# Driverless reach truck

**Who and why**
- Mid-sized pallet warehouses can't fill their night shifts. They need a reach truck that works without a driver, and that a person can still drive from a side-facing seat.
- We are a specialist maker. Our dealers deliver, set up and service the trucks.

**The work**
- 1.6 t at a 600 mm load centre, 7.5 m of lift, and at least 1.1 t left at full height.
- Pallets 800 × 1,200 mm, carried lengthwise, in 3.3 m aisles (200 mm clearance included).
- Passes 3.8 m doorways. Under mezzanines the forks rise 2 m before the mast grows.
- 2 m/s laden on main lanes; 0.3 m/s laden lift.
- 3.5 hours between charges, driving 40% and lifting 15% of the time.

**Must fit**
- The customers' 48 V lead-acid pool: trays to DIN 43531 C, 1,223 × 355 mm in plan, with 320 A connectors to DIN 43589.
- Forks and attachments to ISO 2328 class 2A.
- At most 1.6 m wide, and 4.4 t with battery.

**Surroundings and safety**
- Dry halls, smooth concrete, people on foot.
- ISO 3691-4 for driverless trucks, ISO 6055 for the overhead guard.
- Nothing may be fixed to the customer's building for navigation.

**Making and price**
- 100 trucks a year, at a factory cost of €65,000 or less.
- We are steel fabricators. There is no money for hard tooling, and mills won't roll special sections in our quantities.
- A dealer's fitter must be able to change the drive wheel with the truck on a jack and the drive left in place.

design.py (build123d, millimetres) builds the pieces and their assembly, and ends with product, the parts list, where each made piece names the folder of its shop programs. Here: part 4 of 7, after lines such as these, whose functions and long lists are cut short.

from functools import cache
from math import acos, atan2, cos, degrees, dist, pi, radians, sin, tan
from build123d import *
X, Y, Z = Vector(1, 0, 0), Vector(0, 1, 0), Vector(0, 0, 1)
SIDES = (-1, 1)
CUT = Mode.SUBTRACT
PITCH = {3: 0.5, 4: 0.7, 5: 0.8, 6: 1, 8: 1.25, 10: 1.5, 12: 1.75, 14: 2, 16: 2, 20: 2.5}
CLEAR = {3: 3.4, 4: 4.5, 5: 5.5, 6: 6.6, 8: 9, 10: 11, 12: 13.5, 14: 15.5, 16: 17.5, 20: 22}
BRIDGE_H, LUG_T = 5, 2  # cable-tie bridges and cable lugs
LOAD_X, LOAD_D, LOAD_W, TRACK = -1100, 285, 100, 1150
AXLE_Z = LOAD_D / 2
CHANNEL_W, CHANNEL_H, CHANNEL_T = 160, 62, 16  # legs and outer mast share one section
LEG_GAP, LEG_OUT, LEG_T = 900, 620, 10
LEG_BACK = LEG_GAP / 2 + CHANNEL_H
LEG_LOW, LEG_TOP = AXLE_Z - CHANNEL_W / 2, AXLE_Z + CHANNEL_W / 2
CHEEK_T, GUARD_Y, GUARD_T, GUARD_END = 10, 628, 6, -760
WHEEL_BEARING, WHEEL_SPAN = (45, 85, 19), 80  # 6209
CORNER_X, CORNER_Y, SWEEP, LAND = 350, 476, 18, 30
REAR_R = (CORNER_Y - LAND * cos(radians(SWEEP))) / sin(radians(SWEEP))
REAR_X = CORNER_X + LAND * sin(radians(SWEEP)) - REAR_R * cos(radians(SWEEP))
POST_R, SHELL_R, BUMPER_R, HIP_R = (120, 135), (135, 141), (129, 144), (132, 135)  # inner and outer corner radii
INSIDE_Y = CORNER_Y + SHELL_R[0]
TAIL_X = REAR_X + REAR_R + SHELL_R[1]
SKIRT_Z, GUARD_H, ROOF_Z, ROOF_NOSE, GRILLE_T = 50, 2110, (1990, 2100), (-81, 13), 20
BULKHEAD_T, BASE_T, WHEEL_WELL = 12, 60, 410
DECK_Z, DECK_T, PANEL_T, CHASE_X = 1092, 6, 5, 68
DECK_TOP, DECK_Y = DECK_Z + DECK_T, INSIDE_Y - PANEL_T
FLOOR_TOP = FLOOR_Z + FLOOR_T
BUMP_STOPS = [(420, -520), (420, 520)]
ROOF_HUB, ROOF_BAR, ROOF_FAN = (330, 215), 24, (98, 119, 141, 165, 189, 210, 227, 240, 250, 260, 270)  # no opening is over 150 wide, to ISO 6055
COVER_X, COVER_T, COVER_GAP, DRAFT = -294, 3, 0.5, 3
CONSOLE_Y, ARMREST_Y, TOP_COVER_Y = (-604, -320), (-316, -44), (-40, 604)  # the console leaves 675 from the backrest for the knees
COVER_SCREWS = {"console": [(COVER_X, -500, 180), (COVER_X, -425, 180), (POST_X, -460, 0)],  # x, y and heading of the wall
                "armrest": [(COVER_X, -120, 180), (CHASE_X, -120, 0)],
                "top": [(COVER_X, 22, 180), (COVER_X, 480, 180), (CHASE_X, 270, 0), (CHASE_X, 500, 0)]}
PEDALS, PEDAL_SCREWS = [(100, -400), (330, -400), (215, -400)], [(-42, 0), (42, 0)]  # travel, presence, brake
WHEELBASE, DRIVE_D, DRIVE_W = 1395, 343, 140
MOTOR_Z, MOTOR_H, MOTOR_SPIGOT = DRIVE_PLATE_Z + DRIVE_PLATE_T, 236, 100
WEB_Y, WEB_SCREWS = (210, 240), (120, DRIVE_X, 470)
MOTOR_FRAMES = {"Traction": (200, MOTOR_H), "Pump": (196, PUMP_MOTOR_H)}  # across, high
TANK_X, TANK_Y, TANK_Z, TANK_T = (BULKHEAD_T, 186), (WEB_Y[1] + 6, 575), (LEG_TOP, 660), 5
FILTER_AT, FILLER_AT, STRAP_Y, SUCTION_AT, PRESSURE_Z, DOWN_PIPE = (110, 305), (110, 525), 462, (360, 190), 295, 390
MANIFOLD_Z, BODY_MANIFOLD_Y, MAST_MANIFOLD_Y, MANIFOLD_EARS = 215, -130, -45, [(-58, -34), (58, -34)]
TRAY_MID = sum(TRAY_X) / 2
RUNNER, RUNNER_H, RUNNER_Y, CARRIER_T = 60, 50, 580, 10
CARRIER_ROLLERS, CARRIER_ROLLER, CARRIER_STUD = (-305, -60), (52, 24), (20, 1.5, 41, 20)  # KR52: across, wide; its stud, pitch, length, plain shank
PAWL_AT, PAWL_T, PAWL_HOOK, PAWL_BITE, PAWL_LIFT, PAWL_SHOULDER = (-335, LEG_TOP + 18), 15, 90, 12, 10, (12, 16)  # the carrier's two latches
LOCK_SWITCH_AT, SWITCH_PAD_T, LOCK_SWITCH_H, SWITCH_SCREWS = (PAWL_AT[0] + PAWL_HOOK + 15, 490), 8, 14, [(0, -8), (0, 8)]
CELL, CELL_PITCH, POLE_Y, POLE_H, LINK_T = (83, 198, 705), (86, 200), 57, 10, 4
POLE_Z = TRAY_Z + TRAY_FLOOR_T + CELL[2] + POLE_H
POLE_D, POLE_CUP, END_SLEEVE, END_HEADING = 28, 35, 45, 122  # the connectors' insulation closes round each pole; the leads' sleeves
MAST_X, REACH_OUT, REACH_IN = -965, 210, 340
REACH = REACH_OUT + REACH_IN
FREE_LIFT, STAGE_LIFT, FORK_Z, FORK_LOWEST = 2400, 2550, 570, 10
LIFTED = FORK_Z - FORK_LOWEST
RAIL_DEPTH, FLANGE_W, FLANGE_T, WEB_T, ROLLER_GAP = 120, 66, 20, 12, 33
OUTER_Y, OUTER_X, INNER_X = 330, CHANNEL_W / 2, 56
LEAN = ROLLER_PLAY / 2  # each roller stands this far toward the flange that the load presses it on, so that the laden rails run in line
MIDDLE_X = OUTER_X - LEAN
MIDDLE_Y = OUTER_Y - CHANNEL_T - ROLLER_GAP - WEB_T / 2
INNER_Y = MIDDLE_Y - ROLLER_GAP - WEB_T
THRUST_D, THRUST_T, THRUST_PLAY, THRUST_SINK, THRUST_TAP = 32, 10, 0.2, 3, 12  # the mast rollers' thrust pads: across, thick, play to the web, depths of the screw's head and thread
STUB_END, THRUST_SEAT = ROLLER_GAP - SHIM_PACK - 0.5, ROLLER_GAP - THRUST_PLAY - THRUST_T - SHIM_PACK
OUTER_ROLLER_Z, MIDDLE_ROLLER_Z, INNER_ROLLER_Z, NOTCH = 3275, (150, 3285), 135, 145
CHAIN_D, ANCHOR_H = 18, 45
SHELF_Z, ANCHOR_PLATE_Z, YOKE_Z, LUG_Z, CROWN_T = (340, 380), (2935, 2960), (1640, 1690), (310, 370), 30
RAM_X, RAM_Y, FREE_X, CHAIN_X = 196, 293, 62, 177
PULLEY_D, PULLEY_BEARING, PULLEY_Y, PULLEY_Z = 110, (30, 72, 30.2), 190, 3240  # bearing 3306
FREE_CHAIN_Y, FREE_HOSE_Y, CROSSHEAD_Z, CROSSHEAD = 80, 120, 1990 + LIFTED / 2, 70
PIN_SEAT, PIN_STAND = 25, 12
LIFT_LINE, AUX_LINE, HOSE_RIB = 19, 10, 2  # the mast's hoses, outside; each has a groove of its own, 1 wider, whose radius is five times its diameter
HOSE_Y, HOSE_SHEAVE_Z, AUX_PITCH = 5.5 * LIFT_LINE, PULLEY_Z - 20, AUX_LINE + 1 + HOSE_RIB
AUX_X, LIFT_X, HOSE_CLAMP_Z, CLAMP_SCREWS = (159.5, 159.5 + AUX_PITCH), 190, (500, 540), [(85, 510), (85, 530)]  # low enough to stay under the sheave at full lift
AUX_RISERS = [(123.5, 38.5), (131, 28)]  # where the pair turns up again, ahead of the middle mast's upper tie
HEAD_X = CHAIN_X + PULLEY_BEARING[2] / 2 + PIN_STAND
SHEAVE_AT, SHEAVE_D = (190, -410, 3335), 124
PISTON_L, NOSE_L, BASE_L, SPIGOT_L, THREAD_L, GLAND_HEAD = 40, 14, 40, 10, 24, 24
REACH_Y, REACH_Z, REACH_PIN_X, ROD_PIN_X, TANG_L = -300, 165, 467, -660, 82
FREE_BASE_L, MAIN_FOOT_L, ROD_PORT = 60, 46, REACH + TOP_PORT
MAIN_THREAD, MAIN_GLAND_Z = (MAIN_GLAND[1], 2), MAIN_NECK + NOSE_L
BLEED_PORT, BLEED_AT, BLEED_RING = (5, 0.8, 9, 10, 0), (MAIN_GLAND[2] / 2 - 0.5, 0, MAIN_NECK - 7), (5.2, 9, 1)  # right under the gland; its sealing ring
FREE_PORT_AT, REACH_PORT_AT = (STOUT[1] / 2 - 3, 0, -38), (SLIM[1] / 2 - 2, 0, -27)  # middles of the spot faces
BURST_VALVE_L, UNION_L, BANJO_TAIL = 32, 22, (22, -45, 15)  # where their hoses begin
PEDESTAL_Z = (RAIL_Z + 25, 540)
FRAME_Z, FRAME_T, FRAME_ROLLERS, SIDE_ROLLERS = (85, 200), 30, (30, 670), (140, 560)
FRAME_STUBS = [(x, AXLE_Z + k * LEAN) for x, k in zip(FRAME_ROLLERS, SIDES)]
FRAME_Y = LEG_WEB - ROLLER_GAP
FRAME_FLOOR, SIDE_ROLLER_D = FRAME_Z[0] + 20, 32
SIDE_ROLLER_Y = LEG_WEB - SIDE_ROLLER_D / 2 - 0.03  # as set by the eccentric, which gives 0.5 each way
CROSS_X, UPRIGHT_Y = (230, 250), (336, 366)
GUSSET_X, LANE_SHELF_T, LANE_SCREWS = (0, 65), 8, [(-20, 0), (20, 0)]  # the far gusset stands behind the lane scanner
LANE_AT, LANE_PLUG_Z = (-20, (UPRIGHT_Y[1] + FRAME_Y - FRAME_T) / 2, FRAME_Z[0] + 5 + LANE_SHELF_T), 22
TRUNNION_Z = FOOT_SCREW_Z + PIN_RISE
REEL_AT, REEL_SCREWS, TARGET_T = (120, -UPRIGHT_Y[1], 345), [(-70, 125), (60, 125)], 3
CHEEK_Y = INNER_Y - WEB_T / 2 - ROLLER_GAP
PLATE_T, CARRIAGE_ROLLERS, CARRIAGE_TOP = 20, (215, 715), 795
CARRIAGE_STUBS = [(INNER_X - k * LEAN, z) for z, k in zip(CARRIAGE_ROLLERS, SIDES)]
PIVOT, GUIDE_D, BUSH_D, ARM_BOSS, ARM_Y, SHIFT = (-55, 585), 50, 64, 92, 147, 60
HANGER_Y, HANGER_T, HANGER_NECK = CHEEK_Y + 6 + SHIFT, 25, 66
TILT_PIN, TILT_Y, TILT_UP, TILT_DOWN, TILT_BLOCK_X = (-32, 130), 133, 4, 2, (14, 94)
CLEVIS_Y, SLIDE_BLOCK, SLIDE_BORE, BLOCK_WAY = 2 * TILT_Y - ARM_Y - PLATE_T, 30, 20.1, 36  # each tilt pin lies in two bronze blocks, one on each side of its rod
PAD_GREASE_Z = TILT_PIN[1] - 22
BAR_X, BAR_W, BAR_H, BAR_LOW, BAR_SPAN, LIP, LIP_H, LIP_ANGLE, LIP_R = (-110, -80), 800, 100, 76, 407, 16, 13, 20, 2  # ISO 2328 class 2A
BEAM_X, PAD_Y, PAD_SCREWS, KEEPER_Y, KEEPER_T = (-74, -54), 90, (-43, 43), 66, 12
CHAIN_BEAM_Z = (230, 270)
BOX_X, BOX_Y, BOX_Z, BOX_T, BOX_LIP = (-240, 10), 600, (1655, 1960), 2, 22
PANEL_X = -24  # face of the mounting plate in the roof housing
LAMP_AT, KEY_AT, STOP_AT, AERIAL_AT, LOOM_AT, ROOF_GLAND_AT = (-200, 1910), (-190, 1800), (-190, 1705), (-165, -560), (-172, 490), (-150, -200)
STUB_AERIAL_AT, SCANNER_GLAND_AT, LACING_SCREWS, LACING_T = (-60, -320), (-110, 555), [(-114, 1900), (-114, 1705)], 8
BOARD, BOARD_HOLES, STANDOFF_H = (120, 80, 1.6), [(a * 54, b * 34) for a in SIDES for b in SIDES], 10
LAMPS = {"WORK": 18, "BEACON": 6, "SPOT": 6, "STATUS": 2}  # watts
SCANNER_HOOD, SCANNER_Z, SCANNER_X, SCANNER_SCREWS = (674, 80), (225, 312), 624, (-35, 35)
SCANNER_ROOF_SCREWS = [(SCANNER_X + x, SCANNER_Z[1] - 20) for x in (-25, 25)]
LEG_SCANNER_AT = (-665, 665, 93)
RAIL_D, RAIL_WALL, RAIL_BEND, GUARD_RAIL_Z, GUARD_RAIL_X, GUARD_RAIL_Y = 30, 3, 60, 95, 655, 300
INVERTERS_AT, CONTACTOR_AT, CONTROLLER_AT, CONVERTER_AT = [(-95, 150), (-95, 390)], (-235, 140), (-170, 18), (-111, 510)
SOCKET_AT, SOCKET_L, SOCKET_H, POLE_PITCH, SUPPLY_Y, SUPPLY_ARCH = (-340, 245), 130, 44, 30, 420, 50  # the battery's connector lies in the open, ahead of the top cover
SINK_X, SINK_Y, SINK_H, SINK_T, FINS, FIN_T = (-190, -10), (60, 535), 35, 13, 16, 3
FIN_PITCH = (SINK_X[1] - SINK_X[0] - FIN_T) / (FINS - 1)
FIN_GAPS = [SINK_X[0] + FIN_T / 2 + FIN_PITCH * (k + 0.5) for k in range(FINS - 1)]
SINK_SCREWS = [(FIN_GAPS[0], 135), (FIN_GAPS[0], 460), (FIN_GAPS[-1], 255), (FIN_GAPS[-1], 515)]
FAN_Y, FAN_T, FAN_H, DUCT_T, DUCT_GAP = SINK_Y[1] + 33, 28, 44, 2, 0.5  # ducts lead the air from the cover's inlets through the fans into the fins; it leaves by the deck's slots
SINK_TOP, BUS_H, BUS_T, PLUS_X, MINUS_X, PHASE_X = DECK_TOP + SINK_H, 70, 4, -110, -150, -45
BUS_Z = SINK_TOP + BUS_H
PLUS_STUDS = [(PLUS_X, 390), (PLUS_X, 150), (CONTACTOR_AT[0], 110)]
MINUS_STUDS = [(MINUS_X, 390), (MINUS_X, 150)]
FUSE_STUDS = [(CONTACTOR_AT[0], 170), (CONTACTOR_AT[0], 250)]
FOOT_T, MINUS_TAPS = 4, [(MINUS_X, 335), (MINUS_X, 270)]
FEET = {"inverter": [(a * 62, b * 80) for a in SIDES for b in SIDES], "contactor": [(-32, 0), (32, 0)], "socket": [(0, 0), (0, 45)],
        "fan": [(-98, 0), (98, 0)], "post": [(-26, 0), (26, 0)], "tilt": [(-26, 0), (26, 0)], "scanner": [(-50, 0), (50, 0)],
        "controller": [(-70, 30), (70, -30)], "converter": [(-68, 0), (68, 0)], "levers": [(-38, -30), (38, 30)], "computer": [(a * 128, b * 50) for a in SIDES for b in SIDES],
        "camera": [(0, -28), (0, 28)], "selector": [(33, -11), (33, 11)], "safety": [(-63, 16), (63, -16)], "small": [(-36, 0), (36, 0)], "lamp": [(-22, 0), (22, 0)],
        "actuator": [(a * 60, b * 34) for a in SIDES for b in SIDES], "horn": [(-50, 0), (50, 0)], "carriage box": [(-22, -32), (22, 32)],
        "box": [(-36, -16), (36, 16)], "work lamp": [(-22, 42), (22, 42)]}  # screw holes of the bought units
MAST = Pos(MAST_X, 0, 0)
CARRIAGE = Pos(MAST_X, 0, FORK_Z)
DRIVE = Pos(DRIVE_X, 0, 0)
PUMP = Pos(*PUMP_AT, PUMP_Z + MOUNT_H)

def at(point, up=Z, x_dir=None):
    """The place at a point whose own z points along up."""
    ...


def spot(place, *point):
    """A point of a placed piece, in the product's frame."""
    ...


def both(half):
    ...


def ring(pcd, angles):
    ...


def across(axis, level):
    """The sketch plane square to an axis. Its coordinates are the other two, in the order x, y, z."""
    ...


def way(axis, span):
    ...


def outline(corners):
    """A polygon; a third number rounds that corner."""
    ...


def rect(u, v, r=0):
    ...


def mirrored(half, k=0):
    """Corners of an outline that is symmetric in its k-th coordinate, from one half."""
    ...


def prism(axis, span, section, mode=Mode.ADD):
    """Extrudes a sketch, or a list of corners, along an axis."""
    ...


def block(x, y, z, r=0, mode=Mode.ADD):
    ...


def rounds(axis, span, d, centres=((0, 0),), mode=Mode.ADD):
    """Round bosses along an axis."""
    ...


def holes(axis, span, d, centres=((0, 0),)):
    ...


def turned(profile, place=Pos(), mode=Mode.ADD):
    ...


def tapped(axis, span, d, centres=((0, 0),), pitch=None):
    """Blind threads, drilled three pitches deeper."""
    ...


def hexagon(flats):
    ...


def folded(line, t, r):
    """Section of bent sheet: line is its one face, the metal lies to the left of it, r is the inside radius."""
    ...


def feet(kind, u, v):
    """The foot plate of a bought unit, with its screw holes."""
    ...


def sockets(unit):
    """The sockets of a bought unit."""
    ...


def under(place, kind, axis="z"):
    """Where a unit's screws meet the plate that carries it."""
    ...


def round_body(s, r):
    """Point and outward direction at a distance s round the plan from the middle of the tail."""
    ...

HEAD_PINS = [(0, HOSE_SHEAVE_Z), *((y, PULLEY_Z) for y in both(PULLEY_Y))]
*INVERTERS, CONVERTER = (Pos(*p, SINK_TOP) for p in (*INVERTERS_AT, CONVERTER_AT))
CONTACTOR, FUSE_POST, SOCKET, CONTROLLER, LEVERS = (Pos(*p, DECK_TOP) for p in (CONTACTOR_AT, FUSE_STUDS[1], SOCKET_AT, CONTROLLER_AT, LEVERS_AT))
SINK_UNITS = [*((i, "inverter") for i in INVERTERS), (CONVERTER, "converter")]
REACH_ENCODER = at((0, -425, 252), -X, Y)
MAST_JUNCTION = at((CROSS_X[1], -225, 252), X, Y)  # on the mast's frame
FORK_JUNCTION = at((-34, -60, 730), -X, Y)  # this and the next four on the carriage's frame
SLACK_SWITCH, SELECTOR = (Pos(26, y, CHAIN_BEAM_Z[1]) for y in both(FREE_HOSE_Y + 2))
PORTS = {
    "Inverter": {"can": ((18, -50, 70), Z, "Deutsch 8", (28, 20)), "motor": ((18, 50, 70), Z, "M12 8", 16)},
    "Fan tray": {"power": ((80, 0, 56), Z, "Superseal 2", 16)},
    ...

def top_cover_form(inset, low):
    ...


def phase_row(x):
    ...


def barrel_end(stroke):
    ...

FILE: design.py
def make_scanner_hood():
    x, y = SCANNER_HOOD
    root = REAR_X + ((REAR_R + SHELL_R[1]) ** 2 - (y - 5) ** 2) ** 0.5
    with BuildPart() as p:
        prism("z", (SCANNER_Z[0], SCANNER_Z[1] - 3), folded([(root, -y), (x, -y), (x, y), (root, y)], 5, 6))
        holes("y", both(y), 5, SCANNER_ROOF_SCREWS)
    return p.part


def make_scanner_roof():
    (x, y), z = SCANNER_HOOD, SCANNER_Z[1]
    with BuildPart() as p:
        prism("x", (TAIL_X + 1, x), folded([(-y, z - 32), (-y, z), (y, z), (y, z - 32)], 3, 3))
        holes("z", (z, z + 3), CLEAR[5], [(SCANNER_X, v) for v in SCANNER_SCREWS])
        holes("y", both(y + 3), CLEAR[5], SCANNER_ROOF_SCREWS)
    return p.part


def guard_rail_path():
    """Corners of the rail's centre line. Its ends stand square on the bumper."""
    point, out = round_body(GUARD_RAIL_Y, BUMPER_R[1])
    knee = point + out * ((GUARD_RAIL_X - point.X) / out.X)
    return [Vector(x, y) for x, y in mirrored([(point.X, -point.Y), (knee.X, -knee.Y)], 1)]


def make_guard_rail():
    with BuildPart() as p:
        with BuildLine() as path:
            FilletPolyline(*guard_rail_path(), radius=RAIL_BEND)
        with BuildSketch(Plane(path.line @ 0, z_dir=path.line % 0)):
            Circle(RAIL_D / 2)
            Circle(RAIL_D / 2 - RAIL_WALL, mode=CUT)
        sweep()
    return p.part


def make_safety_scanner():
    """It hangs head down from z = 0."""
    with BuildPart() as p:
        block(both(43), both(52), (-110, 0), 12)
        turned([(0, -110), (90, -110), (90, -135), (84, -138), (72, -178), (86, -180), (86, -192, 4), (0, -192)])
        holes("z", (-10, 0), 5, [(0, y) for y in SCANNER_SCREWS])
        sockets("Safety scanner")
    return p.part


def case(name, kind, foot, half, high, r=5):
    """A bought unit's case on its foot plate."""
    feet(kind, *foot)
    block(both(half[0]), both(half[1]), (FOOT_T, high), r)
    if name in PORTS:
        sockets(name)


def studs(place, points):
    """Tapped M8 power terminals up to the bus bars."""
    local, top = [(x - place.position.X, y - place.position.Y) for x, y in points], BUS_Z - place.position.Z
    rounds("z", (top - 15, top), 20, local)
    holes("z", (top - 18, top), 8, local)


def fuse_holders(points, z):
    """Blade fuses on a unit's lid."""
    for x, y in points:
        block((x - 3.5, x + 3.5), (y - 9, y + 9), (z, z + 8), 1)


def sink_section():
    gap, high = (FIN_PITCH - FIN_T) / 2, SINK_H - SINK_T
    ducts = [corner for x in FIN_GAPS for corner in ((x - gap, 0), (x - gap, high), (x + gap, high), (x + gap, 0))]
    return [(SINK_X[0], 0), *ducts, (SINK_X[1], 0), (SINK_X[1], SINK_H), (SINK_X[0], SINK_H)]


def make_heat_sink():
    """A length of finned extrusion. Its fins stand on the deck, which closes them into ducts for the fans."""
    with BuildPart() as p:
        prism("y", SINK_Y, sink_section())
        holes("z", (0, SINK_H), CLEAR[5], SINK_SCREWS)
        tapped("z", (SINK_H, SINK_H - 7.5), 5, [c for unit in SINK_UNITS for c in under(*unit)])
    return p.part


def make_fan_tray():
    fans = [(45 * (k - 1.5), 23) for k in range(4)]
    with BuildPart() as p:
        case("Fan tray", "fan", (105, FAN_T / 2), (90, FAN_T / 2), FAN_H, 2)
        holes("y", both(FAN_T / 2), 38, fans)
        rounds("y", both(12), 18, fans)
        for x, z in fans:
            block((x - 20, x + 20), (-14, -11), (z - 1.5, z + 1.5))
    return p.part


def duct_section(low):
    """A channel as wide as the heat sink, open below; its top is at 0."""
    return outline(folded([(SINK_X[1], low), (SINK_X[1], 0), (SINK_X[0], 0), (SINK_X[0], low)], DUCT_T, 2))


def make_inlet_duct():
    """Reaches from the fans to the top cover's leaning wall, so that they draw only outside air."""
    with BuildPart() as p:
        prism("y", (FAN_Y + FAN_T / 2 + DUCT_GAP, TOP_COVER_Y[1]), Pos(0, FAN_H) * duct_section(-FAN_H))
        add(Pos(0, 0, -DECK_TOP) * top_cover_form(COVER_T + DUCT_GAP, DECK_Z), mode=Mode.INTERSECT)
    return p.part


def make_sink_duct():
    """Narrows from the fans to the heat sink's end."""
    low, high = Vector(SINK_Y[1] + DUCT_GAP, SINK_H), Vector(FAN_Y - FAN_T / 2 - DUCT_GAP - 2, FAN_H)
    slope = (high - low).normalized()
    inward = slope.cross(Z) * 2 * DUCT_T
    with BuildPart() as p:
        extrude(Plane((0, low.X, low.Y), x_dir=X, z_dir=(0, -slope.X, -slope.Y)) * duct_section(-2 * FAN_H), FAN_H, both=True)
        corners = [low + inward, low - inward, high - inward, high + inward, Vector((high + inward).X, 0), Vector(low.X, 0), low - Y * 8]
        prism("x", SINK_X, [(c.X, c.Y) for c in corners], Mode.INTERSECT)
    return p.part


def make_inverter():
    (x, y), phases = INVERTERS_AT[0], phase_row(PHASE_X - INVERTERS_AT[0][0])
    with BuildPart() as p:
        case("Inverter", "inverter", (75, 90), (73, 72), BUS_H - 12, 8)
        studs(INVERTERS[0], [(PLUS_X, y), (MINUS_X, y)])
        rounds("z", (BUS_H - 15, BUS_H), 20, phases)
        rounds("z", (BUS_H, BUS_H + 16), 8, phases)
    return p.part


def make_contactor():
    high = BUS_Z - DECK_TOP - 10
    with BuildPart() as p:
        case("Contactor", "contactor", (39, 30), (24, 45), high)
        fuse_holders([(-17, -9), (-17, 11), (17, 2)], high)
        studs(CONTACTOR, [PLUS_STUDS[2], FUSE_STUDS[0]])
    return p.part


def make_fuse_post():
    with BuildPart() as p:
        case("Fuse post", "post", (33, 16), (15, 15), BUS_Z - DECK_TOP - 10)
        studs(FUSE_POST, FUSE_STUDS[1:])
    return p.part


def make_battery_socket():
    """DIN 43589, 320 A. The battery's plug goes into the charger's socket of the same kind."""
    with BuildPart() as p:
        prism("y", both(SOCKET_L / 2), rect(both(41), (0, SOCKET_H), 6))
        prism("y", (-SOCKET_L / 2, -15), rect(both(36), (5, SOCKET_H - 5), 8), CUT)
        holes("z", (0, FOOT_T), CLEAR[5], FEET["socket"])
        holes("z", (FOOT_T, SOCKET_H), 11, FEET["socket"])
    return p.part


def make_battery_plug():
    """With the bow by which a hand pulls it."""
    face, tail = -SOCKET_L / 2, -1.5 * SOCKET_L
    with BuildPart() as p:
        prism("x", both(9), rect((tail + 4, face - 4), (10, SOCKET_H + 46), 20))
        prism("x", both(9), rect((tail + 18, face - 18), (10, SOCKET_H + 32), 10), CUT)
        prism("y", (tail, face), rect(both(41), (1, SOCKET_H), 6))
        prism("y", (face, -16), rect(both(35.9), (5.1, SOCKET_H - 5.1), 8))
    return p.part


def make_main_fuse():
    half = (FUSE_STUDS[1][1] - FUSE_STUDS[0][1]) / 2
    with BuildPart() as p:
        block(both(10), both(half + 10), (0, BUS_T), 4)
        block(both(12), both(22), (-2, 12), 2)
        holes("z", (0, BUS_T), CLEAR[8], [(0, y) for y in both(half)])
    return p.part


def make_plus_bar():
    (x, far), _, (front, near), w = *PLUS_STUDS, 13
    with BuildPart() as p:
        prism("z", (0, BUS_T), [(x + w, far + w, 4), (x - w, far + w, 4), (x - w, near + w, 4), (front - w, near + w, 4), (front - w, near - w, 4), (x + w, near - w, 12)])
        holes("z", (0, BUS_T), CLEAR[8], PLUS_STUDS)
    return p.part

def make_minus_bar():
    (x, far), (_, near), w = *MINUS_STUDS, 13
    with BuildPart() as p:
        block((x - w, x + w), (near - w, far + w), (0, BUS_T), 4)
        holes("z", (0, BUS_T), CLEAR[8], MINUS_STUDS)
        holes("z", (0, BUS_T), 4, MINUS_TAPS)
    return p.part


def make_truck_controller():
    with BuildPart() as p:
        case("Truck controller", "controller", (92, 38), (90, 20), 125)
    return p.part


def make_kit_converter():
    with BuildPart() as p:
        case("Kit converter", "converter", (75, 22), (60, 20), 140)
        rounds("z", (140, 203), 30)
        fuse_holders([(x, 0) for x in (-50, -39, -28)], 140)
    return p.part


def make_computer():
    with BuildPart() as p:
        case("Computer", "computer", (136, 75), (120, 75), 80)
        with Locations((0, 0, 80)), GridLocations(14, 0, 15, 1):
            Box(8, 150, 24, mode=CUT)  # cooling fins
    return p.part


def make_safety_controller():
    with BuildPart() as p:
        case("Safety controller", "safety", (70, 50), (55, 50), 100)
    return p.part


def make_small_unit(name, half, high):
    """Radio, junction box, encoder and height sensor."""
    with BuildPart() as p:
        case(name, "box", (43, half), (30, half), high)
    return p.part


def make_carriage_box():
    with BuildPart() as p:
        case("Carriage box", "carriage box", (30, 39), (30, 25), 52)
    return p.part


def make_tilt_sensor():
    with BuildPart() as p:
        case("Tilt sensor", "tilt", (32, 16), (20, 15), 30, 3)
    return p.part


def make_scanner_shelf():
    y = LEG_OUT - LEG_SCANNER_AT[1]
    with BuildPart() as p:
        prism("z", (-8, 0), mirrored([(70, y), (70, 50, 30)]))
        holes("z", (-8, 0), 5, FEET["scanner"])
    return p.part


def make_leg_scanner():
    """It watches its flank and the way ahead of its leg; +y is outward."""
    with BuildPart() as p:
        case("Leg scanner", "scanner", (57, 20), (40, 40), 42, 12)
        block(both(24), (-40, -26), (FOOT_T, 66), 4)
        turned([(0, 42), (56, 42), (68, 78), (68, 86, 3), (0, 86)])
    return p.part


def make_lane_shelf():
    """Welded from below between the far upright and the frame's side."""
    with BuildPart() as p:
        block((-30, 60), both(LANE_AT[1] - UPRIGHT_Y[1]), (-LANE_SHELF_T, 0), 3)
        holes("z", (-LANE_SHELF_T, 0), CLEAR[5], LANE_SCREWS)
    return p.part


def make_lane_scanner():
    """From the mast's foot it looks under the raised forks, at the lane between the legs and beyond their toes."""
    with BuildPart() as p:
        block(both(30), both(30), (0, 44), 6)
        turned([(0, 44), (48, 44), (58, 78), (58, 86, 3), (0, 86)])
        holes("z", (0, 10), 5, LANE_SCREWS)
        sockets("Lane scanner")
    return p.part


def make_roof_camera():
    with BuildPart() as p:
        case("Roof camera", "small", (43, 25), (30, 25), 60, 4)
        holes("y", (-25, -22), 16, [(x, 36) for x in both(15)])
    return p.part


def make_pallet_camera():
    with BuildPart() as p:
        case("Pallet camera", "small", (43, 15), (18, 15), 64, 4)
        holes("y", (15, 13), 16, [(0, 22), (0, 46)])
    return p.part


def make_mast_camera():
    with BuildPart() as p:
        case("Mast camera", "camera", (50, 35), (50, 20), 125)
        holes("x", (-50, -47), 26, [(0, 45), (0, 95)])  # its lenses look the forks' way
    return p.part


def make_selector_valve():
    with BuildPart() as p:
        block((-26, 40), both(20), (0, FOOT_T), 3)
        holes("z", (0, FOOT_T), CLEAR[5], FEET["selector"])
        block((-26, 26), both(20), (FOOT_T, 70), 2)
        rounds("z", (70, 110), 28, [(12, 0)])
        sockets("Selector valve")
    return p.part


def make_slack_switch():
    """Its sprung roller lever leans on the near free-lift chain, and swings through when the chain goes slack; drawn at rest."""
    y = -FREE_CHAIN_Y - SLACK_SWITCH.position.Y
    roller = (FREE_X - (PULLEY_D - CHAIN_D) / 2 + 9 - SLACK_SWITCH.position.X, 115)
    with BuildPart() as p:
        block((-6, 40), both(20), (0, FOOT_T), 3)
        holes("z", (0, FOOT_T), CLEAR[5], FEET["selector"])
        block((-6, 24), both(16), (FOOT_T, 75), 3)
        rounds("y", (16, y - 16), 14, [(9, 62)])
        prism("y", (y - 20, y - 16), [(3, 62), (15, 62), (roller[0] + 6, roller[1] + 6), (roller[0] - 6, roller[1] + 6)])
        rounds("y", (y - 16, y + 14), 18, [roller])
        sockets("Slack switch")
    return p.part


def make_cable_reel():
    """Spring reel with slip rings, in its case."""
    with BuildPart() as p:
        block((-85, 75), (0, 137), (0, FOOT_T), 8)
        block(both(104), both(110), (0, 70), 18)
        rounds("z", (70, 76), 120)
        holes("z", (0, FOOT_T), CLEAR[8], REEL_SCREWS)
        sockets("Cable reel")
    return p.part


def make_cable_grip():
    """The reel cable's end: a strain relief with a socket at its side."""
    with BuildPart() as p:
        turned([(0, -10), (16, -10), (16, 0), (26, 0), (26, 30), (12, 44), (0, 44)])
        sockets("Cable grip")
    return p.part


def make_work_lamp():
    with BuildPart() as p:
        feet("work lamp", 30, 50)
        block(both(12), both(10), (FOOT_T, 70))
        prism("y", both(30), rect(both(80), (62, 162), 30))
        prism("y", (-30, -27), rect(both(72), (70, 154), 24), CUT)
        sockets("Work lamp")
    return p.part


def make_beacon():
    with BuildPart() as p:
        feet("small", 43, 27)
        turned([(0, FOOT_T), (54, FOOT_T), (54, 60), (62, 66), (62, 90), (58, 165, 26), (0, 165)])
        sockets("Beacon")
    return p.part


def make_spot_lamp():
    """On its arm over the roof's edge; it throws a blue spot on the floor behind the truck."""
    with BuildPart() as p:
        feet("lamp", 30, 14)
        prism("x", both(10), [(12, FOOT_T), (12, 30), (-75, 30), (-75, 14), (-12, 14), (-12, FOOT_T)])
        turned([(0, -5), (34, -5), (56, 20), (56, 52), (48, 52), (48, 49), (0, 49)], at((0, -78, 20), (0, -1, -0.5)))
        sockets("Spot lamp")
    return p.part


def panel_unit(head):
    """A 22 mm panel device: its head above z = 0, its thread and contacts below."""
    turned([(0, -40), (19, -40), (19, -14), (22, -14), (22, 0), *head])


def make_status_lamp():
    with BuildPart() as p:
        panel_unit([(56, 0), (56, 36, 24), (0, 36)])
    return p.part


def make_key_switch():
    with BuildPart() as p:
        panel_unit([(32, 0), (30, 10), (0, 10)])
        block(both(3), both(12), (10, 28), 2)
    return p.part


def make_stop_button():
    with BuildPart() as p:
        panel_unit([(28, 0), (28, 16), (40, 18), (40, 32, 8), (0, 32)])
    return p.part


def make_aerial():
    with BuildPart() as p:
        panel_unit([(30, 0), (26, 14), (10, 24), (5, 145), (0, 145)])
    return p.part


def make_stub_aerial():
    with BuildPart() as p:
        panel_unit([(28, 0), (24, 8), (12, 12), (10, 50, 3), (0, 50)])
    return p.part


def make_panel_nut():
    with BuildPart() as p:
        prism("z", (0, 6), hexagon(27))
        holes("z", (0, 6), 22)
    return p.part


def make_standoff():
    with BuildPart() as p:
        prism("z", (0, STANDOFF_H), hexagon(5.5))
        rounds("z", (-6, 0), 3)
        holes("z", (3, STANDOFF_H), 3)
    return p.part


def make_interface_board():
    with BuildPart() as p:
        block(both(BOARD[0] / 2), both(BOARD[1] / 2), (0, BOARD[2]))
        holes("z", (0, BOARD[2]), 3.2, BOARD_HOLES)
    return p.part


# ---------------------------------------------------------------- places

PLACED = {}


def place(name, piece, *places):
    """The copies of a piece; the order of assembly looks their places up by name."""
    PLACED[name] = list(places) or [Pos()]
    return [where * piece for where in PLACED[name]]


def pair(y, t=0, frame=Pos()):
    """A plate of thickness t on each side, its inner face y from the middle."""
    return [frame * Pos(0, -y - t, 0), frame * Pos(0, y, 0)]


def turned_pair(x, y, z=0, frame=Pos()):
    """A piece on each side with its own +y outward."""
    return [frame * Pos(x, k * y, z) * Rot(0, 0, 90 - 90 * k) for k in SIDES]


def facing(x, y, z, frame=Pos(), out=1):
    """A round piece on each side with its own +z outward, or inward."""
    return [frame * at((x, k * y, z), Y * k * out, -X * k * out) for k in SIDES]


def on(frames, centres=((0, 0),), z=0):
    """Places at a height above each of some frames."""
    return [f * Pos(*c, z) for f in (frames if isinstance(frames, list) else [frames]) for c in centres]


def heads(axis, level, out, centres, frame=Pos()):
    """Screws on a face that looks along an axis (out = 1) or against it."""
    return [frame * at(across(axis, level).from_local_coords(c), way(axis, (0, out))) for c in centres]


def side_heads(y, centres, frame=Pos()):
    return [h for k in SIDES for h in heads("y", k * y, k, centres, frame)]


HUBS = facing(LOAD_X, TRACK / 2, AXLE_Z)
DRUMS = [at((LOAD_X, k * (LEG_BACK + CHEEK_T), AXLE_Z), Y * k, Z * k) for k in SIDES]
WHEEL_BEARINGS = on(HUBS, z=-WHEEL_SPAN / 2) + on(HUBS, z=WHEEL_SPAN / 2 - WHEEL_BEARING[2])
BUMPS = heads("z", LEG_LOW, -1, BUMP_STOPS)
TABS = [s for screws in COVER_SCREWS.values() for s in screws]
PEDAL_BASES = on(Pos(), PEDALS, FLOOR_TOP)
AXLE = DRIVE * at((0, 0, DRIVE_D / 2), Y)
MOTOR = DRIVE * Pos(0, 0, MOTOR_Z)
MANIFOLDS = [Pos(0, BODY_MANIFOLD_Y, MANIFOLD_Z) * Rot(0, 0, 180), MAST * Pos(CROSS_X[1], MAST_MANIFOLD_Y, MANIFOLD_Z)]
TANK_PORTS = [Pos(*FILTER_AT, TANK_Z[1]), Pos(*FILLER_AT, TANK_Z[1]), at((TANK_X[1], *SUCTION_AT), X)]
ROWS, COLUMNS = [TRAY_MID + CELL_PITCH[0] * (k - 1.5) for k in range(4)], [CELL_PITCH[1] * (k - 2.5) for k in range(6)]
END_POLE = COLUMNS[-1] + POLE_Y
# The chain of cells runs out along the rear row, across the far end, and back so that both its ends lie at the near rear corner
LINKS = [Pos(x, y + CELL_PITCH[1] / 2, POLE_Z) * Rot(0, 0, 90) for x, count in zip(ROWS, (5, 4, 4, 5)) for y in COLUMNS[:count]]
LINKS += [Pos(ROWS[row] + CELL_PITCH[0] / 2, COLUMNS[column] + k * POLE_Y, POLE_Z) for row, column, k in ((2, 5, 1), (1, 5, -1), (0, 5, 1), (0, 0, -1), (1, 4, 1))]
CARRIER_STUDS = [s for x in CARRIER_ROLLERS for s in facing(x, RUNNER_Y - RUNNER / 2, LEG_TOP + CARRIER_ROLLER[0] / 2, out=-1)]
PAWLS, LOCK_SWITCHES = Pos(PAWL_AT[0], 0, PAWL_AT[1]), pair(LOCK_SWITCH_AT[1], 0, Pos(LOCK_SWITCH_AT[0], 0, LEG_TOP + SWITCH_PAD_T))
MAINS = on(MAST, [(RAM_X, y) for y in both(RAM_Y)], SHELF_Z[1] + BASE_L)
REACHER = at((REACH_PIN_X - TANG_L, REACH_Y, REACH_Z), -X, Z)
FREE = MAST * Pos(FREE_X, 0, PEDESTAL_Z[1] + FREE_BASE_L)
BANJO = FREE * at(FREE_PORT_AT, X, -Z)
MAIN_MOUTHS, SLIM_MOUTH, FREE_MOUTH = on(MAINS, z=barrel_end(STAGE_LIFT)), on(REACHER, z=barrel_end(REACH)), on(FREE, z=barrel_end(FREE_LIFT / 2))
MAIN_GLANDS, BLEEDERS = on(MAIN_MOUTHS, z=MAIN_GLAND_Z), [c * at(BLEED_AT, X) for c in MAIN_MOUTHS]
SLIM_PISTON, FREE_PISTON = on(REACHER, z=REACH_IN), on(FREE, z=LIFTED / 2)
LUG_GRIP, TILT_GRIP = 72, ARM_Y + PLATE_T - CLEVIS_Y
REACH_PINS = heads("y", REACH_Y - LUG_GRIP / 2, -1, [(REACH_PIN_X, REACH_Z), (ROD_PIN_X, REACH_Z)])
TILT_PINS = facing(TILT_PIN[0], ARM_Y + PLATE_T, TILT_PIN[1], CARRIAGE)
SLIDE_BLOCKS = [CARRIAGE * at((TILT_PIN[0], k * (y + PLATE_T / 2), TILT_PIN[1]), Y, X) for y in (ARM_Y, CLEVIS_Y) for k in SIDES]
LARGE_ROLLERS = [*(r for x, z in FRAME_STUBS for r in facing(x, FRAME_Y, z, MAST)), *facing(OUTER_X + LEAN, MIDDLE_Y + WEB_T / 2, MIDDLE_ROLLER_Z[0], MAST)]
SMALL_ROLLERS = [*facing(OUTER_X, OUTER_Y - CHANNEL_T, OUTER_ROLLER_Z, MAST, -1), *facing(INNER_X + LEAN, MIDDLE_Y - WEB_T / 2, MIDDLE_ROLLER_Z[1], MAST, -1),
                 *facing(MIDDLE_X + LEAN, INNER_Y + WEB_T / 2, INNER_ROLLER_Z, MAST), *(r for x, z in CARRIAGE_STUBS for r in facing(x, CHEEK_Y, z, CARRIAGE))]
THRUST_SEATS, WIDE_THRUST_SEATS = on(SMALL_ROLLERS, z=THRUST_SEAT), on(LARGE_ROLLERS[4:], z=THRUST_SEAT)  # the reach frame's four main rollers have no pads: its eccentric side rollers set its play
SIDE_BLOCKS = [b for x in SIDE_ROLLERS for b in turned_pair(x, FRAME_Y, AXLE_Z - 8, MAST)]
SIDE_STUDS = on(SIDE_BLOCKS, [(0, SIDE_ROLLER_Y - FRAME_Y)])
PULLEY_PINS = heads("x", HEAD_X, -1, HEAD_PINS, MAST)
PULLEY_PINS += facing(FREE_X, FREE_CHAIN_Y - PULLEY_BEARING[2] / 2 - PIN_STAND, CROSSHEAD_Z, MAST)
PULLEY_SEATS = on(PULLEY_PINS, z=PIN_STAND) + on(PULLEY_PINS[-1], z=PIN_STAND + FREE_HOSE_Y - FREE_CHAIN_Y)
PULLEYS = on(PULLEY_SEATS, z=PULLEY_BEARING[2] / 2)
SHEAVE = MAST * at(SHEAVE_AT, -Y)
ANCHORS = [(frame * Pos(x, k * y, z[1]) * Rot(0, 0, turn), z[1] - z[0]) for frame, x, y, z, turn in (
    (MAST, CHAIN_X, PULLEY_Y + PULLEY_D / 2, ANCHOR_PLATE_Z, 90), (MAST, CHAIN_X, PULLEY_Y - PULLEY_D / 2, LUG_Z, 90),
    (MAST, FREE_X + PULLEY_D / 2, FREE_CHAIN_Y, YOKE_Z, 0), (CARRIAGE, FREE_X - PULLEY_D / 2, FREE_CHAIN_Y, CHAIN_BEAM_Z, 0)) for k in SIDES]  # place, grip
MAST_BLOCKS = on(MAST, [(OUTER_X, y) for y in both(sum(UPRIGHT_Y) / 2)], TRUNNION_Z)
GUIDE_ENDS = facing(PIVOT[0], HANGER_Y + HANGER_T, PIVOT[1], CARRIAGE)
NIPPLES = heads("x", BEAM_X[1], 1, [(y, PAD_GREASE_Z) for y in both(PAD_Y)], CARRIAGE)
NIPPLES += heads("x", PIVOT[0] - ARM_BOSS / 2, -1, [(y, PIVOT[1]) for y in both(ARM_Y + PLATE_T / 2)], CARRIAGE)
REEL = MAST * at(REEL_AT, -Y, X)
GRIP = CARRIAGE * Pos(SHEAVE_AT[0] - SHEAVE_D / 2, SHEAVE_AT[1], CARRIAGE_TOP + 10) * Rot(0, 0, 90)
SCANNER = Pos(SCANNER_X, 0, SCANNER_Z[1])
LEG_SCANNERS = turned_pair(*LEG_SCANNER_AT)
PANEL_UNITS = heads("y", -BOX_Y, -1, [LAMP_AT, KEY_AT, STOP_AT]) + [Pos(*AERIAL_AT, BOX_Z[1]), at((*STUB_AERIAL_AT, BOX_Z[0]), -Z)]
FAR_STOP = heads("y", BOX_Y, 1, [STOP_AT])[0]  # ISO 3691-4 asks for a stop button on each side
JUNCTIONS = [MAST * MAST_JUNCTION, CARRIAGE * FORK_JUNCTION]


# ---------------------------------------------------------------- words of the product

S235, S355, DC01, CRMO = "mild steel S235", "structural steel S355", "steel DC01", "alloy steel 42CrMo4"
SHAFT, IRON, BRONZE = "hardened shaft steel", "cast iron", "phosphor bronze"
TRACK_STEEL = "wear steel 450 HB"
ORANGE, GREY, MAST_GREY, BLACK = "#d8400f paint", "#2c2e32 paint", "#1e2228 paint", "#141517 paint"
GREY_PLASTIC, DARK_PLASTIC, SEAL, ZINC, CLIP = "#303236 plastic", "#18191b plastic", "#2a6fb0 plastic", "zinc steel", "blackened steel"
TRACTION = "AC traction motor 48 V 6 kW 30 Nm, with temperature sensor and a safety encoder with two outputs"
GEARBOX = "swivelling wheel gearbox, spur and spiral bevel reducer 20.2:1"
BRAKE = "spring-applied brake 24 V 40 W 60 Nm, gap 0.45"
SLEWING = "four-point ball slewing bearing 120x250x29, sealed, with centring diameters"
STEERING = "steering gear motor 48 V 0.6 kW, planetary gearbox 48:1, with CAN controller, key input, own precharge and power relay, and angle sensor"
TILTER, SHIFTER = "hydraulic block cylinder 40/22 x 48", "hydraulic cylinder 40/22 x 120, foot mounted, with stroke sensor, CAN 24 V"
HANDWHEEL, LEVER_UNIT = "steer-by-wire handwheel unit with friction brake, CAN 24 V", "twin two-axis lever unit, spring centred, with direction and horn switches, CAN 24 V"
PEDAL, BRAKE_PEDAL = "floor pedal with return spring and Hall sensor", "floor pedal with return spring, master cylinder, reservoir and brake switch"
CONNECTOR = "battery connector DIN 43589 320 A for 95 mm2, socket and plug with handle"
POLE_SCREW = "insulated battery pole screw M10x22, plastic head with sealing collar"


def thread(outside, d, start, end, pitch=None):
    return {"male": outside, "d": d, "pitch": pitch or PITCH[d], "from": start, "to": end}


def female(d, start, end, centres=((0, 0),)):
    return [thread(False, d, (*c, start), (*c, end)) for c in centres]


def male(d, start, end, centres=((0, 0),)):
    return [thread(True, d, (*c, start), (*c, end)) for c in centres]


def terminals(unit, points):
    top = BUS_Z - unit.position.Z
    return female(8, top, top - 18, [(x - unit.position.X, y - unit.position.Y) for x, y in points])


def motor_studs(name):
    d, high = MOTOR_FRAMES[name]
    return male(8, high - 20, high - 4, phase_row(-d / 2 - 14))


def gland_size(size):
    """Diameter and pitch of a gland's thread."""
    return size[0] + 6, 2


def gland_thread(d, pitch, outside, floor=0):
    start, end = (2, THREAD_L - 5) if outside else (0, THREAD_L)
    return [thread(outside, d, (0, 0, floor + start), (0, 0, floor + end), pitch)]


def stud_thread(size):
    d, pitch, depth, _, _ = size
    return [thread(True, d, (0, 0, 0), (0, 0, 2 * pitch - depth), pitch)]


PANEL_THREAD = [thread(True, 22, (0, 0, 0), (0, 0, -14), 1)]
STUB_THREAD = female(5, THRUST_SEAT, THRUST_SEAT - THRUST_TAP)


def made(folder, material, finish, threads=None, **more):
    return {"folder": folder, "material": material, "finish": finish, **({"threads": threads} if threads else {}), **more}


def bought(name, grams, finish="steel", threads=None, **more):
    return {"bought": name, "grams": grams, "finish": finish, **({"threads": threads} if threads else {}), **more}


def some(name, *numbers):
    """Copies of a piece by number; all of them if none is given."""
    return [f"{name}-{n}" for n in numbers or range(1, len(PLACED[name]) + 1)]


def every(*names):
    """Copies of pieces; a name with a number stands for that one copy."""
    return [copy for name in names for copy in (some(name) if name in PLACED else [name])]


def where(copy):
    name, _, number = copy.rpartition("-")
    return PLACED[name][int(number) - 1]


def join(kind, first, *others):
    """Joins the copies of one piece to those of others, number by number, round and round."""
    a = every(first)
    return [[a[k % len(a)], b[k % len(b)], kind] for b in map(every, others) for k in range(max(len(a), len(b)))]


def put(source, travel, *names):
    """Steps that bring each copy in from one side."""
    return [{"put": [copy], "from": source, "travel": travel} for copy in every(*names)]


def axial(travel, *names):
    """Steps that bring each copy in along its own z; from below if the travel is negative."""
    steps = []
    for name in names:
        ways = {}
        for copy in every(name):
            ways.setdefault(tuple(round(v * travel / abs(travel), 6) for v in where(copy).z_axis.direction), []).append(copy)
        steps += [{"put": copies, "from": source, "travel": abs(travel)} for source, copies in ways.items()]
    return steps


def sideways(travel, *names):
    """Steps that bring a pair in from the two sides; from the middle if the travel is negative."""
    return [{"put": [copy], "from": Y * (k * travel / abs(travel)), "travel": abs(travel)} for name in names for copy, k in zip(some(name), SIDES)]


def units(travel, names, *numbers):
    """Steps that bring the parts of bought units in together, along their own z."""
    return [{**axial(travel, f"{names[0]}-{n}")[0], "put": [f"{name}-{n}" for name in names]} for n in numbers]


def led(name, *path):
    """Steps that bring each copy in by several straight moves, given from its place outward."""
    return [{"put": [copy], "path": path} for copy in every(name)]


def group(name, *steps):
    return [{"group": name, "steps": [step for part in steps for step in part]}]


def hinge(name, parent, body, frame, **more):
    return {"name": name, "type": "hinge", "on": parent, "moves": body, "at": frame.position, "axis": frame.z_axis.direction, **more}


def slide(name, parent, body, point, axis, low, high):
    return {"name": name, "type": "slide", "on": parent, "moves": body, "at": point, "axis": axis, "range": [low, high]}


def thrust_pads(*numbers):
    """These pads with their shims and screws, in the order in which they go on."""
    return [copy for name in ("Shim pack", "Thrust pad", "Thrust pad screw") for copy in some(name, *numbers)]


def cylinder(name, kind, n, barrel, base, rod, screw, stroke, *more, seals=()):
    """Builds one cylinder aside; n numbers the pieces that cylinders of one bore share. The screw and the seals are its piston's."""
    part = lambda word: f"{kind} {word}-{n}"
    out = where(barrel).z_axis.direction
    return [*group(f"{name} piston", axial(50, part("piston")), axial(40, *seals)),
            *group(f"{name} gland", axial(50, part("gland")), axial(-30, part("back-up ring"), part("gland ring")), axial(40, part("rod seal"), part("wiper"))),
            *group(f"{name} rod", axial(50, rod), put(-out, stroke + 100, f"@{name} gland"), put(-out, 50, f"@{name} piston"), axial(70, screw)),
            *group(name, axial(50, barrel), axial(-40, base), axial(40, part("collar")), *more, put(out, stroke + 150, f"@{name} rod"))]


def over(body, centre, side, d):
    """Points of a chain, hose or cable that comes up on one side of a pulley and leaves downward."""
    return [[body, centre + side * (d / 2 * cos(a)) + Z * (d / 2 * sin(a)), Z * cos(a) - side * sin(a)] for a in (0, pi / 2, pi)]


def chain(first, start, body, pulley, last, end):
    a, b = (spot(ANCHORS[k][0], 0, 0, ANCHOR_H) for k in (start, end))
    side = Vector(a.X - b.X, a.Y - b.Y).normalized()
    return {"d": CHAIN_D, "finish": "blackened steel", "through": [[first, a, Z], *over(body, pulley.position, side, PULLEY_D), [last, b, -Z]]}


# Each roller: its copy, the body that carries it, the slide that turns it and the rail that it runs on
ROLLERS = [*((f"Large roller-{n + 1}", "reach frame", "reach", f"Leg channel-{n % 2 + 1}") for n in range(4)),
           *((f"Side roller-{n + 1}", "reach frame", "reach", f"Leg channel-{n % 2 + 1}") for n in range(4)),
           *((f"Carrier roller-{n + 1}", "battery", "battery slide", f"Leg cover-{n % 2 + 1}") for n in range(4)),
           *((f"Large roller-{n + 4}", "middle mast", "main lift", f"Outer rail-{n}") for n in (1, 2)),
           *((f"Small roller-{n}", "reach frame", "main lift", f"Middle rear flange-{n}") for n in (1, 2)),
           *((f"Small roller-{n + 2}", "middle mast", "inner lift", f"Inner rear flange-{n}") for n in (1, 2)),
           *((f"Small roller-{n + 4}", "inner mast", "inner lift", f"Middle rear flange-{n}") for n in (1, 2)),
           *((f"Small roller-{n + 6}", "carriage", "carriage lift", f"Inner rear flange-{n}") for n in (1, 2)),
           *((f"Small roller-{n + 8}", "carriage", "carriage lift", f"Inner front flange-{n}") for n in (1, 2))]
# Each pulley: its copy, its bearing's outer ring, its circlip and the body that carries it
SHEAVES = [("Hose sheave-1", "Pulley bearing outer-1", "Bore clip-1", "middle mast"), ("Cable sheave-1", "Sheave bearing outer-1", "Sheave clip-1", "inner mast"),
           *((f"Pulley-{n}", f"Pulley bearing outer-{n + 1}", f"Bore clip-{n + 1}", "middle mast" if n < 3 else "ram") for n in range(1, 5)),
           ("Hose pulley-1", "Pulley bearing outer-6", "Bore clip-6", "ram")]


# ---------------------------------------------------------------- lines that run over pulleys

def hose(d, *stations, finish="black rubber"):
    return {"d": d, "finish": finish, "through": list(stations)}


def along(body, frame, *stations):
    """Points of a hose on one body, each with its direction."""
    return [[body, spot(frame, *point), Vector(heading).normalized()] for point, heading in stations]


def mast_hose(d, x, turn, *stations):
    """From the reach frame's manifold over the sheave on the middle mast, down through the clamp on the inner mast, and round in a U to the point turn."""
    down, up, (low, high) = Vector(x, HOSE_Y), Vector(turn), HOSE_CLAMP_Z
    bottom = (down + up) / 2 + Z * (low - (up - down).length / 2)
    return hose(d, *along("reach frame", MAST, ((x + 8, MAST_MANIFOLD_Y - 30, MANIFOLD_Z + 45), Z), ((x + 4, 14 - HOSE_Y, SHELF_Z[0]), (0, -1, 4)), ((x + 4, -HOSE_Y, low - 40), Z)),
                *over("middle mast", spot(MAST, x, 0, HOSE_SHEAVE_Z), -Y, 2 * HOSE_Y),
                *along("inner mast", MAST, (down + Z * high, -Z), (down + Z * low, -Z), (bottom, up - down), (up + Z * low, Z)), *stations)


def aux_hose(x, turn, y):
    """It goes on over the ram's hose pulley, and down to the selector valve."""
    up = Vector(FREE_X + PULLEY_D / 2, y)
    return mast_hose(AUX_LINE, x, turn, *along("inner mast", MAST, *((up + Z * z, Z) for z in YOKE_Z)),
                     *over("ram", spot(MAST, FREE_X, y, CROSSHEAD_Z), X, PULLEY_D), *along("carriage", CARRIAGE, ((FREE_X - PULLEY_D / 2, y, CHAIN_BEAM_Z[1] + 70), -Z)))


LINES = [
    # The free-lift cylinder's hose, and the pair for tilt and sideshift
    mast_hose(LIFT_LINE, LIFT_X, tuple(spot(BANJO, *BANJO_TAIL) - MAST.position)[:2], ["inner mast", spot(BANJO, *BANJO_TAIL), Z]),
    *(aux_hose(x, turn, FREE_HOSE_Y - y) for x, turn, y in zip(AUX_X, AUX_RISERS, both(AUX_PITCH / 2))),
    # The carriage's cable from its reel over the top sheave, and the reach encoder's draw wire
    hose(8, *along("reach frame", MAST, ((REEL_AT[0] + 85, SHEAVE_AT[1], REEL_AT[2] + 110), Z)), *over("inner mast", SHEAVE.position, X, SHEAVE_D), ["carriage", spot(GRIP, 0, 0, 44), -Z]),
    hose(1, ["chassis", spot(REACH_ENCODER, 0, 0, 55), -X], ["reach frame", spot(REACH_ENCODER, 0, 0, -MAST_X - CROSS_X[1]), -X], finish="steel"),
]


# ---------------------------------------------------------------- wiring

def on_post(z, angle=55):
    out = Vector(*ring(2, [angle])[0])
    return "Post-2", Vector(CORNER_X, CORNER_Y, z) + out * (POST_R[0] - 0.05), -out, Z


def on_shell(s, z):
    point, out = round_body(s, SHELL_R[0] - 0.1)
    return "Shell-1", point + Z * z, -out, Z.cross(out)


def on_bumper(s):
    point, out = round_body(s, BUMPER_R[0] - 0.1)
    return "Bumper-1", point + Z * 170, -out, Z.cross(out)

def on_roof_bar(reach):
    heading = Vector(*ring(2, [ROOF_FAN[6]])[0])
    return "Roof grille-1", Vector(*ROOF_HUB, ROOF_Z[1]) + heading * reach, Z, heading


CROSS_BACK = MAST_X + CROSS_X[1]
# Tie bridges: the copy that carries each, its foot, the way it faces, and its bundle's way and diameter
TIES = {
    **{name: ("Bulkhead-1", (BULKHEAD_T, y, z), X, heading, d) for name, y, z, heading, d in (
        ("traction", 150, 900, Z, 12), ("pump", 390, 900, Z, 14), ("bay top", 40, 960, Z, 12), ("bay low", 70, 780, Z, 12), ("cab top", -40, 1010, Z, 17),
        ("knee", -280, 990, Y, 8), ("cab middle", -120, 640, Z, 16), ("cab low", -120, 420, Z, 16), ("foot well", -290, 380, Y, 13), ("corner", -410, 305, Y, 7),
        ("traction encoder", 200, 900, Z, 6), ("pump encoder", 445, 900, Z, 6), ("steering leads", 238, 900, Z, 8))},
    "reach fixed": ("Bulkhead-1", (0, 40, 145), -X, Y, 6),
    **{name: ("Bulkhead-1", (0, y, z), -X, Y, d) for name, y, z, d in (("lane way", -150, 120, 6), ("lane fixed", 0, 120, 6), ("lock middle", -70, 270, 4), ("lock across", 170, 270, 4), ("lock far", 400, 270, 4))},
    **{f"{side} latch": (f"Leg channel-{n}", (-100, k * LOCK_SWITCH_AT[1], LEG_TOP), Z, X, 4) for side, n, k in (("near", 1, -1), ("far", 2, 1))},
    **{name: ("Drive web-1", (x, -WEB_Y[1], 235), -Y, X, 6) for name, x in (("web rear", 420), ("web front", 90))},
    **{name: ("Shell-1", (x, 0.05 - INSIDE_Y, z), Y, heading, 5) for name, x, z, heading in (("wall", 200, 290, X), ("wall low", 45, 420, Z), ("wall middle", 45, 690, Z), ("wall top", 45, 940, Z))},
    **{name: ("Frame floor-1", (MAST_X + x, y, FRAME_FLOOR), Z, Y, 6) for name, x, y in (("lane moving", 365, 0), ("lane turn", 280, 0), ("lane side", 320, 310))},
    **{f"{side} {use}": (f"Leg cover-{n}", (190, k * (LEG_OUT - LEG_T), z), -Y * k, X, d) for side, n, k in (("near", 1, -1), ("far", 2, 1)) for use, z, d in (("leg", 180, 6), ("brake", 145, 5))},
    **{f"bumper {n}": (*on_bumper(s), 5) for n, s in enumerate((-400, 0, 400), 1)},
    "post top": (*on_post(1480), 17), "post middle": (*on_post(1060), 17), "post branch": (*on_post(680), 17), "post low": (*on_post(420), 16),
    "tail": (*on_shell(250, 277), 14), "tail middle": (*on_shell(-60, 242), 12), "tail near": (*on_shell(-400, 242), 9),
    "roof front": (*on_roof_bar(470), 9), "roof rear": (*on_roof_bar(240), 9),
    "reach moving": ("Frame cross plate-1", (CROSS_BACK, -70, 135), X, Y, 6),
    **{name: ("Frame cross plate-1", (CROSS_BACK, y, z), X, Y, 5) for name, y, z in (("manifold", -50, 266), ("frame", 280, 250))},
    "upright": ("Frame upright-2", (MAST_X + 170, UPRIGHT_Y[1], 600), Y, Z, 5),
    **{name: ("Outer rail-2", (MAST_X + 145, OUTER_Y, z), Y, Z, 5) for name, z in (("rail low", 1100), ("rail middle", 1580), ("rail top", 2060))},
    "arm": ("Sensor arm-1", spot(CARRIAGE, -42, -260, CARRIAGE_TOP + 10), Z, Y, 5), "cheek": ("Carriage cheek-2", spot(CARRIAGE, 40, CHEEK_Y - PLATE_T, 520), -Y, Z, 5),
    "near cheek": ("Carriage cheek-1", spot(CARRIAGE, 40, PLATE_T - CHEEK_Y, 520), Y, Z, 4),
    "plate": ("Carriage plate-1", spot(CARRIAGE, -34, 95, 725), -X, Y, 10), "bar": ("Upper fork bar-1", spot(CARRIAGE, BAR_X[0], 100, 410), -X, Z, 5),
    **{name: ("Mounting plate-1", (PANEL_X, y, z), -X, Y, d) for name, y, z, d in (
        ("loom", 400, 1705, 9), ("computer", 200, 1700, 5), ("board", -200, 1700, 3), ("link", -170, 1770, 4), ("panel", -470, 1770, 4))},
    **{name: ("Roof housing-1", (-150, y, BOX_Z[0] + BOX_T), Z, Y, 4) for name, y in (("stop far", 180), ("stop near", -380))},
    **{name: ("Housing stay-1", (x, CORNER_Y + POST_R[0] - 6, 1675), -Y, X, 17) for name, x in (("stay front", 110), ("stay rear", 270))},
    "lacing": ("Lacing bar-1", (LACING_SCREWS[0][0], BOX_T + LACING_T - BOX_Y, 1745), Y, Z, 4),
    "far end": ("Roof housing-1", (-205, 430, BOX_Z[0] + BOX_T), Z, Y, 4),
}
END_POLES = [(x, -END_POLE) for x in ROWS[2:]]
MOTOR_STUDS = {name: [spot(frame, *stud["from"]) for stud in motor_studs(name)] for name, frame in (("Traction", MOTOR), ("Pump", PUMP))}
CAN = ("+24V", "0V", "CAN_H", "CAN_L")
STOP_LOOPS = [(4.2, ["STOP_FEED_1", "STOP_1"]), (3, ["STOP_FEED_2", "STOP_2"])]  # amps, and nets to each of the safety controller's two relays and back
# Pins 1 to 4 of the M8 and M12 sockets of sensors, switches, lamps and coils, to IEC 60947-5-2: supply, second signal, return, first signal
SENSOR_NETS = [("+24V", "+24V_SAFE", "+5V", "VLAMP"), ("LOAD_2", "TAUT_2", "SPEED_B", "ROLLING"), ("0V", "GND", "SELECT-", *LAMPS),
               ("LOAD_1", "TAUT_1", "SPEED_A", "BRAKING", "TRAVEL", "PRESENT", "LOCKED_1", "LOCKED_2", "SELECT+")]
SENSOR_PINS = {net: pin for pin, nets in enumerate(SENSOR_NETS, 1) for net in nets}
PINOUTS = {"M8 3": SENSOR_PINS, "M12 4": SENSOR_PINS, "M8 4": SENSOR_PINS | {"CAN_H": 2, "CAN_L": 4},  # the bus's sockets to CiA 303-1
           "M12 5": SENSOR_PINS | {"+24V": 2, "+24V_PC": 2, "CAN_H": 4, "CAN_L": 5}}
ONWARD = "pins, where its neighbour has sockets"
COLOURS = {"+48V": "red", "+48V_KIT": "red", "+48V_STEER": "red", "+48V_KEY": "red", "+24V": "brown", "+24V_PC": "brown", "+24V_SAFE": "brown", "+5V": "orange", "0V": "blue", "GND": "blue", "B-": "black", "CAN_H": "yellow", "CAN_L": "green"}


def bridges(*hosts):
    """The tie bridges on some pieces."""
    return [f"Tie bridge-{n}" for n, tie in enumerate(TIES.values(), 1) if tie[0].startswith(hosts)]


def port(copy, name=None, **more):
    """The plug in a bought unit's socket."""
    ports, frame = PORTS[copy.rpartition("-")[0]], where(copy)
    point, out, plug, size = ports[name or next(iter(ports))]
    if isinstance(size, tuple):
        more["row"] = (frame * at(point, out)).x_axis.direction
    return {"on": copy, "by": plug, "at": spot(frame, *point), "out": (spot(frame, *out) - frame.position).normalized(), **more}


def lug(copy, d, point, out, **more):
    return {"on": copy, "by": f"ring M{d}", "at": point, "out": out, "row": Z, **more}


def contacts(copy):
    """The screw terminals behind a panel device."""
    return {"on": copy, "by": "ferrule", "at": spot(where(copy), 0, 0, -40), "out": -where(copy).z_axis.direction, "row": X, "pitch": 4}


def tail(copy, k, y):
    """A lead that is crimped in the battery's connector; k = 1 is plus."""
    return {"on": copy, "by": "lead", "at": spot(SOCKET, k * POLE_PITCH / 2, y, SOCKET_H / 2), "out": Y * (y / abs(y))}


def sleeve(copy):
    """A battery lead where it leaves its end connector."""
    return {"on": copy, "by": "lead", "at": spot(where(copy), END_SLEEVE, 0, LINK_T), "out": where(copy).x_axis.direction}


def header(ref):
    return {"board": "Interface board-1", "ref": ref}


def run(start, length, end, *points, cover=None):
    return {"via": [start, length, *points, end], **({"cover": cover} if cover else {})}


def in_leg(n, *words):
    """A run inside a leg's closed box."""
    return {**run(*words), "in": f"Leg cover-{n}"}


def harness(name, after, ends, runs, wires=(), cables=(), breakouts=None, cover=None):
    """Wires and cables are (from, to, size or kind, amps, nets). Each conductor has a pin of its own, the standard's or else the next in the order of the nets; only ring terminals are shared."""
    taken = {end: [] for end in ends}

    def pin(end, net):
        plug = ends[end].get("by", "")
        if net in PINOUTS.get(plug, ()):
            return str(PINOUTS[plug][net])
        if net not in taken[end] or not plug.startswith("ring"):
            taken[end].append(net)
        return str(len(taken[end]) - taken[end][::-1].index(net))

    holds = {key: {"at": point, "along": heading} for key, (point, heading) in (breakouts or {}).items()}
    for n, (key, (host, foot, facing_way, heading, d)) in enumerate(TIES.items(), 1):
        if key not in ends and any(key in r["via"] for r in runs):
            holds[key] = {"tie": f"Tie bridge-{n}", "at": Vector(foot) + facing_way * (BRIDGE_H + d / 2), "along": heading}
            holds[key].update({"after": "Housing bolt-1"} if host == "Housing stay-1" else {})
    return {"name": name, "after": after, "ends": ends, "holds": holds, "runs": [{"cover": cover, **r} if cover else r for r in runs],
            "wires": [[net, f"{a}.{pin(a, net)}", f"{b}.{pin(b, net)}", f"{size} {COLOURS.get(net, 'black')}", amps] for a, b, size, amps, nets in wires for net in nets],
            "cables": [{"kind": f"{kind} black", "colour": "black", "d": (CABLE_D | HOSE_D)[kind], "from": a, "to": b, **({"cores": [[net, pin(a, net), pin(b, net), COLOURS.get(net, "white"), amps] for net in nets]} if nets else {"amps": amps})}
                       for a, b, kind, amps, nets in cables]}


def can_bus(*ends):
    """A screened twisted pair from unit to unit."""
    return [(a, b, CAN_PAIR, 0.1, CAN[2:]) for a, b in zip(ends, ends[1:])]
